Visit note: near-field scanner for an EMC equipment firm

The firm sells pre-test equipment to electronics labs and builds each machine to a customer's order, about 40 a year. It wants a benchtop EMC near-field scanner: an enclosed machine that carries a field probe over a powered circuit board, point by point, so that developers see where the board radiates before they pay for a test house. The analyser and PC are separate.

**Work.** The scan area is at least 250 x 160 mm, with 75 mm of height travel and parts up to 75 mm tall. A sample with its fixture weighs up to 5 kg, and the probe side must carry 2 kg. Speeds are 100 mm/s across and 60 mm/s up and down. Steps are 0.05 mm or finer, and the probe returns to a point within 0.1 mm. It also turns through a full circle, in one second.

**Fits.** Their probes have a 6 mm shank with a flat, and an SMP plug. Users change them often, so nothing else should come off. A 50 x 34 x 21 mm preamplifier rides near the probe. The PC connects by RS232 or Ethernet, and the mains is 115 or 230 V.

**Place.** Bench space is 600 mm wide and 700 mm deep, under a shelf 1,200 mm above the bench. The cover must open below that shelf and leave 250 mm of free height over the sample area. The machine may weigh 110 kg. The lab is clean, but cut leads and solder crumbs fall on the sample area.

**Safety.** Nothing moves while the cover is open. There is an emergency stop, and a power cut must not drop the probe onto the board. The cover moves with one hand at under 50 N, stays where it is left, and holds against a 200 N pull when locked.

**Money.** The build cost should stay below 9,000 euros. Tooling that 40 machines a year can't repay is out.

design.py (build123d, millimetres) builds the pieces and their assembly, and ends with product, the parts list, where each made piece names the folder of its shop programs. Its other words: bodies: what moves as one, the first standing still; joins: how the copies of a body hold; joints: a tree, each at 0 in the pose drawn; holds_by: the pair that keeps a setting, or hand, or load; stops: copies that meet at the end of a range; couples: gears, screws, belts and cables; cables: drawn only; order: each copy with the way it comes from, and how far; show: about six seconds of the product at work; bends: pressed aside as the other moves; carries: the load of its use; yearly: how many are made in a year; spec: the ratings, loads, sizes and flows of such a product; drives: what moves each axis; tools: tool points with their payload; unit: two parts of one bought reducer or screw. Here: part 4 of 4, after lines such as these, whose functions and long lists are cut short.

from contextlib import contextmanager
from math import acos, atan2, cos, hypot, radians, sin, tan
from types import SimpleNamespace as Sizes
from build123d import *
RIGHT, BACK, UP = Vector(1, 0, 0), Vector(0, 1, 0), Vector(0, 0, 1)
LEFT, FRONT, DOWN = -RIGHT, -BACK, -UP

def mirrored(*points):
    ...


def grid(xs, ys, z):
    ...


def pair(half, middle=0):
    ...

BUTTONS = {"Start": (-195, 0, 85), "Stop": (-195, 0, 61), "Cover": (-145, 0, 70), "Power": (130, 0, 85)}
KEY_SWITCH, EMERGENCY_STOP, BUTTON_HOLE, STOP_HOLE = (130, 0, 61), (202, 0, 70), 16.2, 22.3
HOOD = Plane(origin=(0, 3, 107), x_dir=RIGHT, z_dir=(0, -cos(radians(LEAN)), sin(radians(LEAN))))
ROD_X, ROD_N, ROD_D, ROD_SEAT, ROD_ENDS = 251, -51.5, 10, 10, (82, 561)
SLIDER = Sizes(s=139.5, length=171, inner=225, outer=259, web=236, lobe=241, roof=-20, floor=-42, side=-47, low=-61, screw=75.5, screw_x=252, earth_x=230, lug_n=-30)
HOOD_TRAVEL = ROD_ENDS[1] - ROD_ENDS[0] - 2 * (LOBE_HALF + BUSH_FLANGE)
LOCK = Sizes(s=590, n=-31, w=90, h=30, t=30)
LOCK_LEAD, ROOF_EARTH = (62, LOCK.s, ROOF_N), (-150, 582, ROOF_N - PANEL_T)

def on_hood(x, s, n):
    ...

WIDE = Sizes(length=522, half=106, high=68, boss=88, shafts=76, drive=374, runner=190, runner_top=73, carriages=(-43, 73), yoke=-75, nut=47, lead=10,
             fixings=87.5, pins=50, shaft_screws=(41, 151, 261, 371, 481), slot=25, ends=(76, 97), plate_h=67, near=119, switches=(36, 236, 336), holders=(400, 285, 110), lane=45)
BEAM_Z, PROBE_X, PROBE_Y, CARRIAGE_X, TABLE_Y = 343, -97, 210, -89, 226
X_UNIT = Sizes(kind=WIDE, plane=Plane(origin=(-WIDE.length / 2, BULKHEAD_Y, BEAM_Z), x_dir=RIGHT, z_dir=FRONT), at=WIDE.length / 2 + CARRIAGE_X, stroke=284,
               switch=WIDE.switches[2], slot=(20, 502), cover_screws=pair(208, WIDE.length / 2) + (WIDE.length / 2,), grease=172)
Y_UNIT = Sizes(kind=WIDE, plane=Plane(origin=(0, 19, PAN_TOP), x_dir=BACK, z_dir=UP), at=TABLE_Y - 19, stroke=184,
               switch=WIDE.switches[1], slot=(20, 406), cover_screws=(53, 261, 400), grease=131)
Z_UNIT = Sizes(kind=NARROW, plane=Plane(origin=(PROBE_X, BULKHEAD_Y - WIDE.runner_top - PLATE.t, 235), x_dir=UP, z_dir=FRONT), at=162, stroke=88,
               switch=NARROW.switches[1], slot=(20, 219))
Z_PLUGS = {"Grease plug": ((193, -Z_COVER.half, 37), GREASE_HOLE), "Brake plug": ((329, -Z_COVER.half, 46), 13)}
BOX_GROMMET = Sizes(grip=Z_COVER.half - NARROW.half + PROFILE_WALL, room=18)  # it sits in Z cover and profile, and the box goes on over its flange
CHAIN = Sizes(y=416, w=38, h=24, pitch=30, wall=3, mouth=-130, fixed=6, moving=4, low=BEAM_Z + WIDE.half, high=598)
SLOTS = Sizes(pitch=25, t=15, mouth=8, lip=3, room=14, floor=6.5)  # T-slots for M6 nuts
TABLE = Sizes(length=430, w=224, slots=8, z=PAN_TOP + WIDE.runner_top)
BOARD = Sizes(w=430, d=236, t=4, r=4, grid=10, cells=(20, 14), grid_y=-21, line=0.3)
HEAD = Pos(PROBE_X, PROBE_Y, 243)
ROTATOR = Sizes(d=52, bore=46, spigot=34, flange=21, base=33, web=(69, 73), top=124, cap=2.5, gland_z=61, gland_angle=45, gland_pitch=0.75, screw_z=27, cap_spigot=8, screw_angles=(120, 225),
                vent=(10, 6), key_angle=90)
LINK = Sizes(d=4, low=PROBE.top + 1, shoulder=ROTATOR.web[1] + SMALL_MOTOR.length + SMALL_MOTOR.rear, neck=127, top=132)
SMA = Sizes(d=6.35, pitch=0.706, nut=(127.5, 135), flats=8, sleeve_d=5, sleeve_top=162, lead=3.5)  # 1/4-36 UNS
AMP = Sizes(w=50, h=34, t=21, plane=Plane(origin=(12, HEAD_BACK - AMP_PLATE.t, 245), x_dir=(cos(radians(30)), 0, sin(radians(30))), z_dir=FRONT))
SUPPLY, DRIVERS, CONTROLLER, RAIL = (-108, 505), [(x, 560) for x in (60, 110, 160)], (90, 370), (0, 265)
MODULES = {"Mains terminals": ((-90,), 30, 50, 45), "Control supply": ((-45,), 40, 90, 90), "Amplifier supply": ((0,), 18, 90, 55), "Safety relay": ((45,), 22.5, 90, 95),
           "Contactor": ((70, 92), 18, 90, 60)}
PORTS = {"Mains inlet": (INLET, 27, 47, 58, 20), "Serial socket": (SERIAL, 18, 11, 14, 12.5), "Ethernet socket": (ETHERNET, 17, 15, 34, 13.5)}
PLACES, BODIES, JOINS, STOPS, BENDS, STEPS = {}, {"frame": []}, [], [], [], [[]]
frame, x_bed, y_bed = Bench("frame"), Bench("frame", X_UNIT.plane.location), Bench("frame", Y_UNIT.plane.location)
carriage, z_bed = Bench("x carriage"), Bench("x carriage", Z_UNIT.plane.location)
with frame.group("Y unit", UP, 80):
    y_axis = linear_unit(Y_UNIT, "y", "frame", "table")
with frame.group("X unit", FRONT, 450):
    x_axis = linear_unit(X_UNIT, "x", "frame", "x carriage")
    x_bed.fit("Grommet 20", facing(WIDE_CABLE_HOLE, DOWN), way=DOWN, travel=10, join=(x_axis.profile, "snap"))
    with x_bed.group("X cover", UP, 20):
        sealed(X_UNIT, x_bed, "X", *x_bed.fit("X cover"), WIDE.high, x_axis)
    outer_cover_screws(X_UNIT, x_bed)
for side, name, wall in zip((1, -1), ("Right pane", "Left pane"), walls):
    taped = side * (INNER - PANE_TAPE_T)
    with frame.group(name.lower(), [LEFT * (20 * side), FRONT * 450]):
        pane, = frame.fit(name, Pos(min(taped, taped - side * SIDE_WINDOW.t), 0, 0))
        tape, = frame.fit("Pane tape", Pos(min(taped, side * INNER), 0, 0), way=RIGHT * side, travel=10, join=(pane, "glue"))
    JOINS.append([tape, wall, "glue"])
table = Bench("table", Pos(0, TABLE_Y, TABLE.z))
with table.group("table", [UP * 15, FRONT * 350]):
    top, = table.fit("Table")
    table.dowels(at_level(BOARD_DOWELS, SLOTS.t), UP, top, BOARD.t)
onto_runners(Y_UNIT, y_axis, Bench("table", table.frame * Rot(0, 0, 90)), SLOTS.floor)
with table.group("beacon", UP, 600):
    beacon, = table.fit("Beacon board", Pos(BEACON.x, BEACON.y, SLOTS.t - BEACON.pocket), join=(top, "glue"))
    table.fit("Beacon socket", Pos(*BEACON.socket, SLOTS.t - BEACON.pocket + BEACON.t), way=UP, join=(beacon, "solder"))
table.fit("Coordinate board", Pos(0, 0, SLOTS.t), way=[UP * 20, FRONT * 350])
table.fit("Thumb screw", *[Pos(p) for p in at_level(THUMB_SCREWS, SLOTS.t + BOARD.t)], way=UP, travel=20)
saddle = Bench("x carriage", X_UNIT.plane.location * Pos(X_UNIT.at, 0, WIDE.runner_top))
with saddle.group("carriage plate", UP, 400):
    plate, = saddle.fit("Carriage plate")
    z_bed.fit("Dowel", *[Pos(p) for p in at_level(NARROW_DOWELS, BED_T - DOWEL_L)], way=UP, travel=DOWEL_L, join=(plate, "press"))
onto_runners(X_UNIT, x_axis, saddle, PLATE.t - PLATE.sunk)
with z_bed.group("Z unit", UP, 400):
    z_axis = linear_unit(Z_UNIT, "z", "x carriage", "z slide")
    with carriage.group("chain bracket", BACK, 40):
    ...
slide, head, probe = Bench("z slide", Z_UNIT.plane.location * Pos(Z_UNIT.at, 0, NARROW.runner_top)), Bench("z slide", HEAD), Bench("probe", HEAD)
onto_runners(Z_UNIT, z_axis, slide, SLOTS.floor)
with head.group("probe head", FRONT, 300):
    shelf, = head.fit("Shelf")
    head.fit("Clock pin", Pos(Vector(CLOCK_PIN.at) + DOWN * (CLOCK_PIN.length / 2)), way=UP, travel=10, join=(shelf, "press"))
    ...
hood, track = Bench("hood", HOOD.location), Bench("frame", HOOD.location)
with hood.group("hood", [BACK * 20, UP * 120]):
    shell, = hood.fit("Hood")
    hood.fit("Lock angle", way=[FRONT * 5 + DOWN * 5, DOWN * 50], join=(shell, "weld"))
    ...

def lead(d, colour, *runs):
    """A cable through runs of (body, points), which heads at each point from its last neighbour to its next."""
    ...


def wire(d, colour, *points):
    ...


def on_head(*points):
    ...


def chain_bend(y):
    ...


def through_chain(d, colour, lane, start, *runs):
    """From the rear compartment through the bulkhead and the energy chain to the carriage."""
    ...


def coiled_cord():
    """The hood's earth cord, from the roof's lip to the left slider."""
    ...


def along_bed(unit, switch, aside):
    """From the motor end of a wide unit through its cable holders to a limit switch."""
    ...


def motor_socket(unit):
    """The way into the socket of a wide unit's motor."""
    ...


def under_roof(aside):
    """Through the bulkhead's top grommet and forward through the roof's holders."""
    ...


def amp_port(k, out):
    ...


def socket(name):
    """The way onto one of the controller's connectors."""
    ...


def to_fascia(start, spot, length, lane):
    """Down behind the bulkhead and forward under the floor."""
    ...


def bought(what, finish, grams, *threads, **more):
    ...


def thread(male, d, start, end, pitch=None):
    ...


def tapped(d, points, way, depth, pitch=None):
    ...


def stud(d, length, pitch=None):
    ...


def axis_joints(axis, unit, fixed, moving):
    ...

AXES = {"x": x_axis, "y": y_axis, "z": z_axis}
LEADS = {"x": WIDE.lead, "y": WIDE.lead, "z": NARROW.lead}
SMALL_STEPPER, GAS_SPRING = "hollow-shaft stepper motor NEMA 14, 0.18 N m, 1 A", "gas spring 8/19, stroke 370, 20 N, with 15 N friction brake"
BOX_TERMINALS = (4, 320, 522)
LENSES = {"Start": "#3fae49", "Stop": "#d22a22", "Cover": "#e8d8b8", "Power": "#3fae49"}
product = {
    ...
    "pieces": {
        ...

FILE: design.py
        **{name: bought(f"rubber grommet for a {d} mm hole in {t} mm sheet", "black rubber", 2, material="rubber")
           for name, d, t in (("Grommet 24", 24, 3), ("Grommet 20", 20, 5), ("Grommet 16", 16, 3), ("Thin grommet 12", 12, 2), ("Long grommet 12", 12, BOX_GROMMET.grip))},
        **{name: bought(f"blanking plug for a {d} mm hole", "grey plastic", 1, material="LDPE") for name, (_, d) in Z_PLUGS.items()},
        "Foot": bought("rubber machine foot 42 x 20 with M8 stud", "black rubber", 45, thread(True, 8, (0, 0, 0), (0, 0, 22))),
        "Thumb screw": bought("knurled thumb screw M5x16", "stainless steel", 16, stud(5, 16)),
        "Slot nut": bought("T-slot nut M5 for slot 8", "zinc steel", 6, *tapped(5, [(0, 0, 0)], UP, 5)),
        "Fork sensor": bought("slotted optical sensor 5 V", "black plastic", 2),
        "Rotator plug": bought("angled cable gland M8", "black plastic", 6, stud(8, 3, ROTATOR.gland_pitch)),
        "Probe": bought("near-field probe, 30 MHz to 6 GHz, 6 mm shank, SMP", "brass", 7),
        "Probe link": bought("rigid coaxial extension in a 4 mm steel tube, SMP to SMA, 50 ohms", "brass", 14, thread(True, SMA.d, (0, 0, LINK.top), (0, 0, LINK.neck), SMA.pitch)),
        "Coax plug": bought("SMA plug with shrunk sleeve, 50 ohms", "gold", 3, thread(False, SMA.d, (0, 0, SMA.nut[0]), (0, 0, LINK.top), SMA.pitch)),
        "Plug sleeve": bought("SMA plug with shrunk sleeve, 50 ohms", "black rubber", 0.3),
        "Amplifier": bought("preamplifier 30 dB, 6 GHz, 12 V 1 W", "black paint", 70, *tapped(3, grid(pair(18), (0,), 0), DOWN, 7)),
        "Amplifier socket": bought("preamplifier 30 dB, 6 GHz, 12 V 1 W", "gold", 4),
        "Beacon socket": bought("SMA board socket, 50 ohms", "gold", 2, material="brass C360"),
        "Bush": bought("flanged steel-backed PTFE bush 10 x 12 x 17", "tin", 5.5),
        "Gas spring tube": bought(GAS_SPRING, "black paint", 260), "Gas spring rod": bought(GAS_SPRING, "chrome", 200),
        "Hood lock": bought("solenoid guard lock 24 V 4 W, two safety contacts and a signal contact, with tongue", "black plastic", 220),
        "Lock tongue": bought("angled tongue for the guard lock", "stainless steel", 40),
        **{f"{name} button": bought(f"lit push button 16 mm, 24 V, {name.lower()}", "#22242c plastic", 12, stud(16, 10, 1)) for name in BUTTONS},
        **{f"{name} lens": bought(f"lit push button 16 mm, 24 V, {name.lower()}", f"{colour} plastic", 1) for name, colour in LENSES.items()},
        "Key switch": bought("key switch 16 mm, 24 V", "#22242c plastic", 20, stud(16, 10, 1)), "Key": bought("key switch 16 mm, 24 V", "brass", 10),
        "Emergency stop": bought("emergency stop switch 22 mm, two break contacts", "#ecd12a plastic", 45, stud(22, 12, 1)),
        "Mushroom": bought("emergency stop switch 22 mm, two break contacts", "#e03a2a plastic", 10),
        "Motor supply": bought("enclosed power supply 115/230 V to 48 V 500 W, with fan", "aluminium", 1300, *tapped(4, [(x, 0, z) for x in pair(25) for z in pair(75)], FRONT, 6)),
        "Stepper driver": bought("microstep driver 48 V 4.2 A", "black paint", 280),
        "DIN rail": bought("DIN rail 35 x 7.5 x 260", "zinc steel", 85),
        "Mains terminals": bought("rail terminal block L, N, PE, 250 V 16 A", "grey plastic", 45, material="PA6"),
        "Control supply": bought("rail power supply 115/230 V to 24 V 60 W", "blue plastic", 330, material="PC-ABS V0"),
        "Amplifier supply": bought("low-noise rail power supply 115/230 V to 12 V 10 W", "grey plastic", 80, material="PC-ABS V0"),
        "Safety relay": bought("two-channel safety relay 24 V, three contacts 24 V 6 A, monitored reset", "yellow plastic", 200, material="PC-ABS V0"),
        "Contactor": bought("rail contactor, coil 24 V 3 W, 48 V DC 20 A, with mirror contact", "grey plastic", 130, material="PC-ABS V0"),
        "Fan": bought("fan 80 x 25, 24 V 2 W", "black plastic", 85),
        "Mains inlet": bought("IEC C14 mains inlet 250 V 6 A with switch, fuses and filter", "black plastic", 110),
        "Serial socket": bought("D-sub 9 socket, RS232", "zinc steel", 10, *tapped(3, mirrored((PORTS["Serial socket"][-1], 0, 0)), UP, 3)),
        "Ethernet socket": bought("RJ45 socket with serial device server, 5 V 1 W", "zinc steel", 15),
    },
    "bodies": BODIES,
    "joins": JOINS,
    "joints": [
        *axis_joints("x", X_UNIT, "frame", "x carriage"),
        *axis_joints("y", Y_UNIT, "frame", "table"),
        *axis_joints("z", Z_UNIT, "x carriage", "z slide"),
        {"name": "rotation", "type": "hinge", "on": "z slide", "moves": "probe", "at": list(HEAD.position), "axis": list(UP), "range": [-180, 180]},
        {"name": "hood", "type": "slide", "on": "frame", "moves": "hood", "at": list(on_hood(0, SLIDER.s, ROD_N)), "axis": list(HOOD.y_dir), "range": [0, HOOD_TRAVEL],
         "holds_by": ["Gas spring tube-1", "Gas spring rod-1"]},  # 52 N of weight against 40 to 52 N of gas; the two brakes hold 30 N
    ],
    "stops": STOPS,
    "bends": BENDS,
    "couples": [{"follows": f"{axis} screw", "drive": axis, "ratio": -360 / LEADS[axis], "between": [named.screw, named.nut], "unit": True} for axis, named in AXES.items()],
    # Each slide's range lies between its buffers; the limit switches leave 280, 180 and 86 of it.
    # On the cups' rims, 2 further on, the carriage plate is 2.5 from the panes, the board 3 from the bulkhead, and the probe's tip 2 above the board.
    # Thrust is 2 pi x 0.9 x torque / lead, with 0.6 N m running and 1.2 N m holding.
    "drives": [
        {"joint": "x", "by": [x_axis.stator, x_axis.rotor], "rated": 340, "peak": 680, "speed": 100},
        {"joint": "y", "by": [y_axis.stator, y_axis.rotor], "rated": 340, "peak": 680, "speed": 100},
        {"joint": "z", "by": [z_axis.stator, z_axis.rotor], "rated": 850, "peak": 1700, "speed": 60, "brake": True},
        {"joint": "rotation", "by": turn_motor, "rated": 0.1, "peak": 0.18, "speed": 360},
    ],
    # Under the hood's slope a test object may be 40 high at the front edge of the reach, and the full 85 from 20 behind that edge.
    "tools": [{"on": "Shelf-1", "at": list(HEAD.position + DOWN * 30), "payload_kg": 2}, {"on": "Coordinate board-1", "at": [0, TABLE_Y, TABLE.z + SLOTS.t + BOARD.t], "payload_kg": 5}],
    "carries": [{"on": ["Coordinate board-1"], "newtons": 50}],
    # Mains, 115 or 230 V, 6 A: inlet with switch, fuses and filter > terminals > control, amplifier and motor supplies, which stay on while the hood is open.
    # Earth: inlet > bulkhead stud > rear cover, fascia, Z housing, roof and hood; walls, pan and floor by toothed washers; the supplies by their mains leads' third core.
    # 48 V, 10.5 A: motor supply > two contactors in series > X, Y and Z drivers (4.2 A each) > motors; Z by the orange cable, which has two more cores for the brake.
    # 24 V, 2.5 A: control supply > safety relay and controller (2 A fuse). The controller switches the lock, feeds the fan, and reads the six limit switches
    #   (Z by way of the junction box), the lock's signal contact, the start, stop and cover buttons and the key.
    # Switched 24 V, 1.3 A: controller > the relay's third contact > controller > Z brake, and the rotator's driver (1 A, grey cable, with its fork sensor).
    # 5 V, 1 A: on the controller, for its logic, the drivers' step inputs, the fork sensor and the Ethernet socket.
    # 12 V, 0.8 A: amplifier supply > thin dark lead > preamplifier. The blue coaxial lead goes on to the analyser, and ends here outside the left pane
    #   Both leads slide through that pane's grommet as X travels, and take up their slack outside.
    # Stop circuit: emergency stop and hood lock open the relay's two channels. With no processor in the way, it drops both contactors and the switched 24 V:
    #   the drivers lose their 48 V and their enable, the rotator its supply, and the Z brake closes. The power button resets it through the contactors' mirror contacts.
    # Homing: the rotator turns the way that its flag shows, so it unwinds the coaxial lead; it parks at home before the hood is released.
    #   Half a turn out, the flag's other edge is in the fork; so the controller notes in its EEPROM which way it left home, and from there turns back by that.
    "cables": [
        wire(6, "black", (-205, 512, 170), (-200, 490, 178), (-150, 485, 195), (-100, 485, 212), (-90, 485, 240)),
        wire(3, "#9ab82a", (-215, 512, 176), (-222, 490, 200), (-225, 466, 300), (-225, 462, 520), (-225, 452.7, 556)),
        wire(3, "#9ab82a", (-229, 452.7, 560), (-240, 475, 530), (-235, 520, 400), (-225, 490, 320), (-210, 545, 265), (-205, 563.8, 234)),
        wire(3, "#9ab82a", (-229, 452.7, 560), (-244, 468, 520), (-244, 475, 200), (-236, 464, 95), (-200, 420, 62), (-152, 200, 60), (-126, 60, 76), (-123, 20, 80), (-122, 4.3, 80)),
        wire(5, "black", (-98, 485, 290), (-100, 488, 325), (-125, 494, 368), (-144, 492, 386), (-150, 478, 398)),
        wire(4, "black", (-85, 485, 290), (-84, 488, 318), (-68, 492, 332), (-54, 495, 324), (-52, 495, 310)),
        wire(4, "black", (-38, 485, 310), (-34, 485, 326), (-18, 485, 334), (-3, 485, 326), (0, 485, 310)),
        wire(5, "red", (-70, 478, 398), (-64, 502, 392), (-20, 530, 365), (48, 534, 350), (68, 512, 332), (70, 502, 310)),
        wire(5, "red", (70, 502, 220), (70, 502, 208), (81, 502, 198), (92, 502, 208), (92, 502, 220)),
        wire(5, "red", (92, 502, 310), (92, 514, 335), (80, 548, 420), (62, 560, 490), (60, 556, 514), (60, 542, 524)),
        *[wire(3, "blue", (45, y, 220), (48, y, 206), ((45 + x) / 2, y, 198), (x - 3, y, 206), (x, y, 220)) for x, y in zip(MODULES["Contactor"][0], (480, 472))],
        *[wire(4, "red", (x, 542, 530), (x + 8, 556, 530), (x + 25, 561, 530), (x + 42, 556, 530), (x + 50, 542, 530)) for x, _ in DRIVERS[:2]],
        wire(4, "blue", *socket("24 V"), (0, 510, 348), (-35, 520, 332), (-45, 520, 310)),
        wire(4, "blue", (-45, 520, 220), (-35, 520, 198), (0, 520, 190), (35, 520, 198), (45, 520, 220)),
        wire(4, "grey", *socket("safety"), (100, 503, 345), (55, 500, 335), (45, 500, 310)),
        *[wire(4, "grey", *socket(f"{axis} driver"), (x - 10, 545, 450), (x - 12, 564, 545), (x - 5, 558, 578), (x, 542, 584)) for axis, (x, _) in zip("XYZ", DRIVERS)],
        wire(3, "black", *socket("fan"), (0, 530, 450), (-50, 552, 530), (-70, 556, 560)),
        wire(4, "grey", *socket("RS232"), (150, 520, 250), (200, 526, 150), (205, 554.5, 130)),
        wire(4, "grey", *socket("Ethernet"), (108, 506, 324), (135, 512, 270), (200, 515, 200), (205, 536, 180)),
        wire(5, "black", (60, 542, 545), (85, 555, 480), (190, 520, 400), (207, 470, 386), (207, 440, 386), (212, 420, 392), (222, 412, 391), *motor_socket(X_UNIT)),
        wire(5, "black", (110, 542, 545), (130, 558, 480), (130, 555, 250), (30, 514, 135), (-30, 514, 112), (-50, 511, 82), *motor_socket(Y_UNIT)),
        *[wire(4, "grey", *socket("X switches"), (190, 495, 405), (212, 470, 391), (212, 450, 391), (210, 434, 391), (197, 425, 390), (176, 430, 389), *along_bed(X_UNIT, u, aside))
          for u, aside in ((X_UNIT.switch, -2.2), (WIDE.switches[0], 2.2))],
        *[wire(4, "grey", *socket("Y switches"), (150, 520, 300), (120, 515, 195), (0, 505, 140), (-45, 500, 90), (-45, 462, 46), *along_bed(Y_UNIT, u, aside))
          for u, aside in ((Y_UNIT.switch, -2.2), (WIDE.switches[0], 2.2))],
        *[to_fascia(socket("buttons"), BUTTONS[name], 38, -170) for name in ("Start", "Stop", "Cover")],
        to_fascia(socket("buttons"), KEY_SWITCH, 38, 140),
        to_fascia([(45, 500, 220), (60, 505, 190)], BUTTONS["Power"], 38, 150),
        to_fascia([(45, 535, 220), (70, 540, 190)], EMERGENCY_STOP, 50, 175),
        wire(3, "grey", *socket("lock"), (38, 508, 328), (48, 526, 326), (50, 530, 310)),
        wire(5, "black", (42, 528, 310), (36, 530, 350), (22, 530, 450), (28, 505, 630), (85, 485, 664), *under_roof(2), (100, 289, 673), (94, 282, 661),
             *[on_hood(*(Vector(LOCK_LEAD) + step)) for step in ((12, 10, -24), (2, 2, -9), (0, 0, 0), (-5, 0, 11))], on_hood(LOCK.w / 2, LOCK.s, LOCK.n + 3)),
        lead(CHAIN.h, "black", ("frame", chain_bend(CHAIN.y)[:3]), ("x carriage", chain_bend(CHAIN.y)[3:])),  # the bend of the energy chain
        through_chain(6, "orange", 10, [(160, 542, 545), (150, 552, 490), (95, 500, 466)],
                      ("x carriage", [(8, 428, 608), (22, 414, 605), (18, 390, 604), (2, 368, 605), (-1.5, 345, 606)])),
        wire(3, "orange", *socket("brake"), (40, 515, 430), (80, 512, 462), (95, 500, 466)),
        lead(4, "orange", ("x carriage", [(-14, 313, 606), (-40, 315, 607), (-80, 325, 607), (-95, 328, 598), (-97, 328, 586), (-97, 328, 578)])),
        through_chain(5, "black", 3, [*socket("Z head"), (120, 500, 450)], ("x carriage", [(12, 405, 602), (14, 370, 596), (5, 342, 588), (2, 335, 569), (2, 335, 540), BOX_TERMINALS])),
        *[lead(4, "grey", ("x carriage", [BOX_TERMINALS, (-8, 316, 522), (-24, 316, 522), (-47, 322, 512), (-60, 328, 496), (-61, 346, 468), (-61, 354, 435), (-65, 354, 422), (-75, 354, 418), *run]))
          for run in ([(-100, 353.4, 419), (-128, 353.4, 420), (-137.5, 353.4, 415), (-136, 353.4, 408), (-130, 353.4, 408)],
                      [(-95, 354, 400), (-97, 353.4, 363), (-97, 353.4, 347), (-100, 353.4, 325), (-108, 353.4, 306), (-117, 353.4, 302), (-124, 353.4, 302)])],
        through_chain(3, "#9ab82a", -3, [(-221, 452.7, 560), (-210, 480, 566), (-180, 514, 520), (-30, 514, 470), (60, 495, 462)], ("x carriage", [(8, 395, 598), (8, 350, 584), (4, 325, 580), (-4, 316, 578)])),
        through_chain(4.5, "light grey", -10, [*socket("rotator"), (130, 510, 440)],
                      ("x carriage", [(8, 398, 614), (0, 382, 620), (-35, 380, 622), (-56, 368, 621.5), (-58, 353, 621.5), (-58, 343, 621.5),  # from the clip, a loop gives the slack for Z
                                      (-64, 328, 627), (-88, 318, 645), (-114, 308, 660), (-108, 291, 664), (-80, 289, 658), (-60, 286, 635), (-55, 268, 592), (-48, 248, 540)]),
                      ("z slide", [(-42, 240, 485), (-52, 238, 415), (-71, 235, 354), (-73, 234, 332), (-73, 234, 309)])),
        lead(3, "black", ("z slide", on_head((22, 22, 61), (14, 14, 61), (4, 19, 64), (0, 20, 71), (0, 20, 80), (0, 17, 85), (0, 12.6, 85)))),
        lead(2, "black", ("z slide", on_head((22, 22, 61), (13, 15, 60), (-4, 18, 55), (-13, 15, 48), (-15.5, 10, 46), (-15.5, 6, 46)))),
        lead(SMA.lead, "#4a6fd0", ("probe", on_head((0, 0, SMA.nut[1]), (0, 0, 165))), ("z slide", [*on_head((0, 0, 208), (0, 0, 267), (14, 26, 289), (45, 42, 272), (66, 50, 238), (64, 53, 215)), amp_port(1, 32), amp_port(1, 19)])),
        lead(SMA.lead, "#4a6fd0", ("z slide", [amp_port(0, 19), amp_port(0, 40), (-185, 268, 462)]), ("frame", [(-225, 280, 505), (-240, 285, 560), (-259, 286, 577), (-275, 280, 576), (-290, 250, 562)])),
        lead(3, "#3a2a1c", ("z slide", [HEAD.position + AMP.plane.from_local_coords((-10, -AMP.h / 2, 13)), (-84, 263, 452), (-91, 262, 438), (-110, 258, 434), (-140, 255, 438), (-190, 268, 452)]),
             ("frame", [(-228, 282, 500), (-242, 283, 556), (-259, 284, 572), (-274, 284, 565), (-278, 284, 500), (-275, 298, 448), (-275, 282, 338), (-275, 265, 283), (-275, 267, 230), (-275, 212, 148),
                        (-275, 250, 80), (-274, 520, 90), (-262, 585, 105), (-220, 598, 110), (-205, 582, 110), (-205, 542, 110), (-190, 518, 114), (-150, 508, 130), (-15, 490, 190), (0, 490, 220)])),
        wire(3, "#9ab82a", (-225, 452.7, 564), (-222, 470, 600), (-190, 500, 650), (70, 484, 662), *under_roof(-3), (85, 287, 680), (-12, 285, 680.4), (-28, 285, 680.4), (-130, 282, 679), (-149, 266, 664),
             on_hood(*(Vector(ROOF_EARTH) + (0, 4, -4.7)))),
        coiled_cord(),
    ],
    "order": STEPS[0],
    "show": [
        {"move": {"y": -70}, "seconds": 0.7},
        {"move": {"hood": 340}, "seconds": 0.9},
        {"move": {"hood": 0}, "seconds": 0.8},
        {"move": {"x": -40, "y": 40, "z": -70}, "seconds": 1.2},
        {"move": {"x": 200, "rotation": 180}, "seconds": 2.4},
        {"move": {"x": 120, "y": 0, "rotation": -180}, "seconds": 1},
        {"move": {"x": 0, "z": 0, "rotation": 0}, "seconds": 1.2},
    ],
    "spec": {"size": [535, 600, 690], "grams": 95000, "volts": 230, "watts": 600},  # size without the heads of screws; watts are those of the three supplies
}
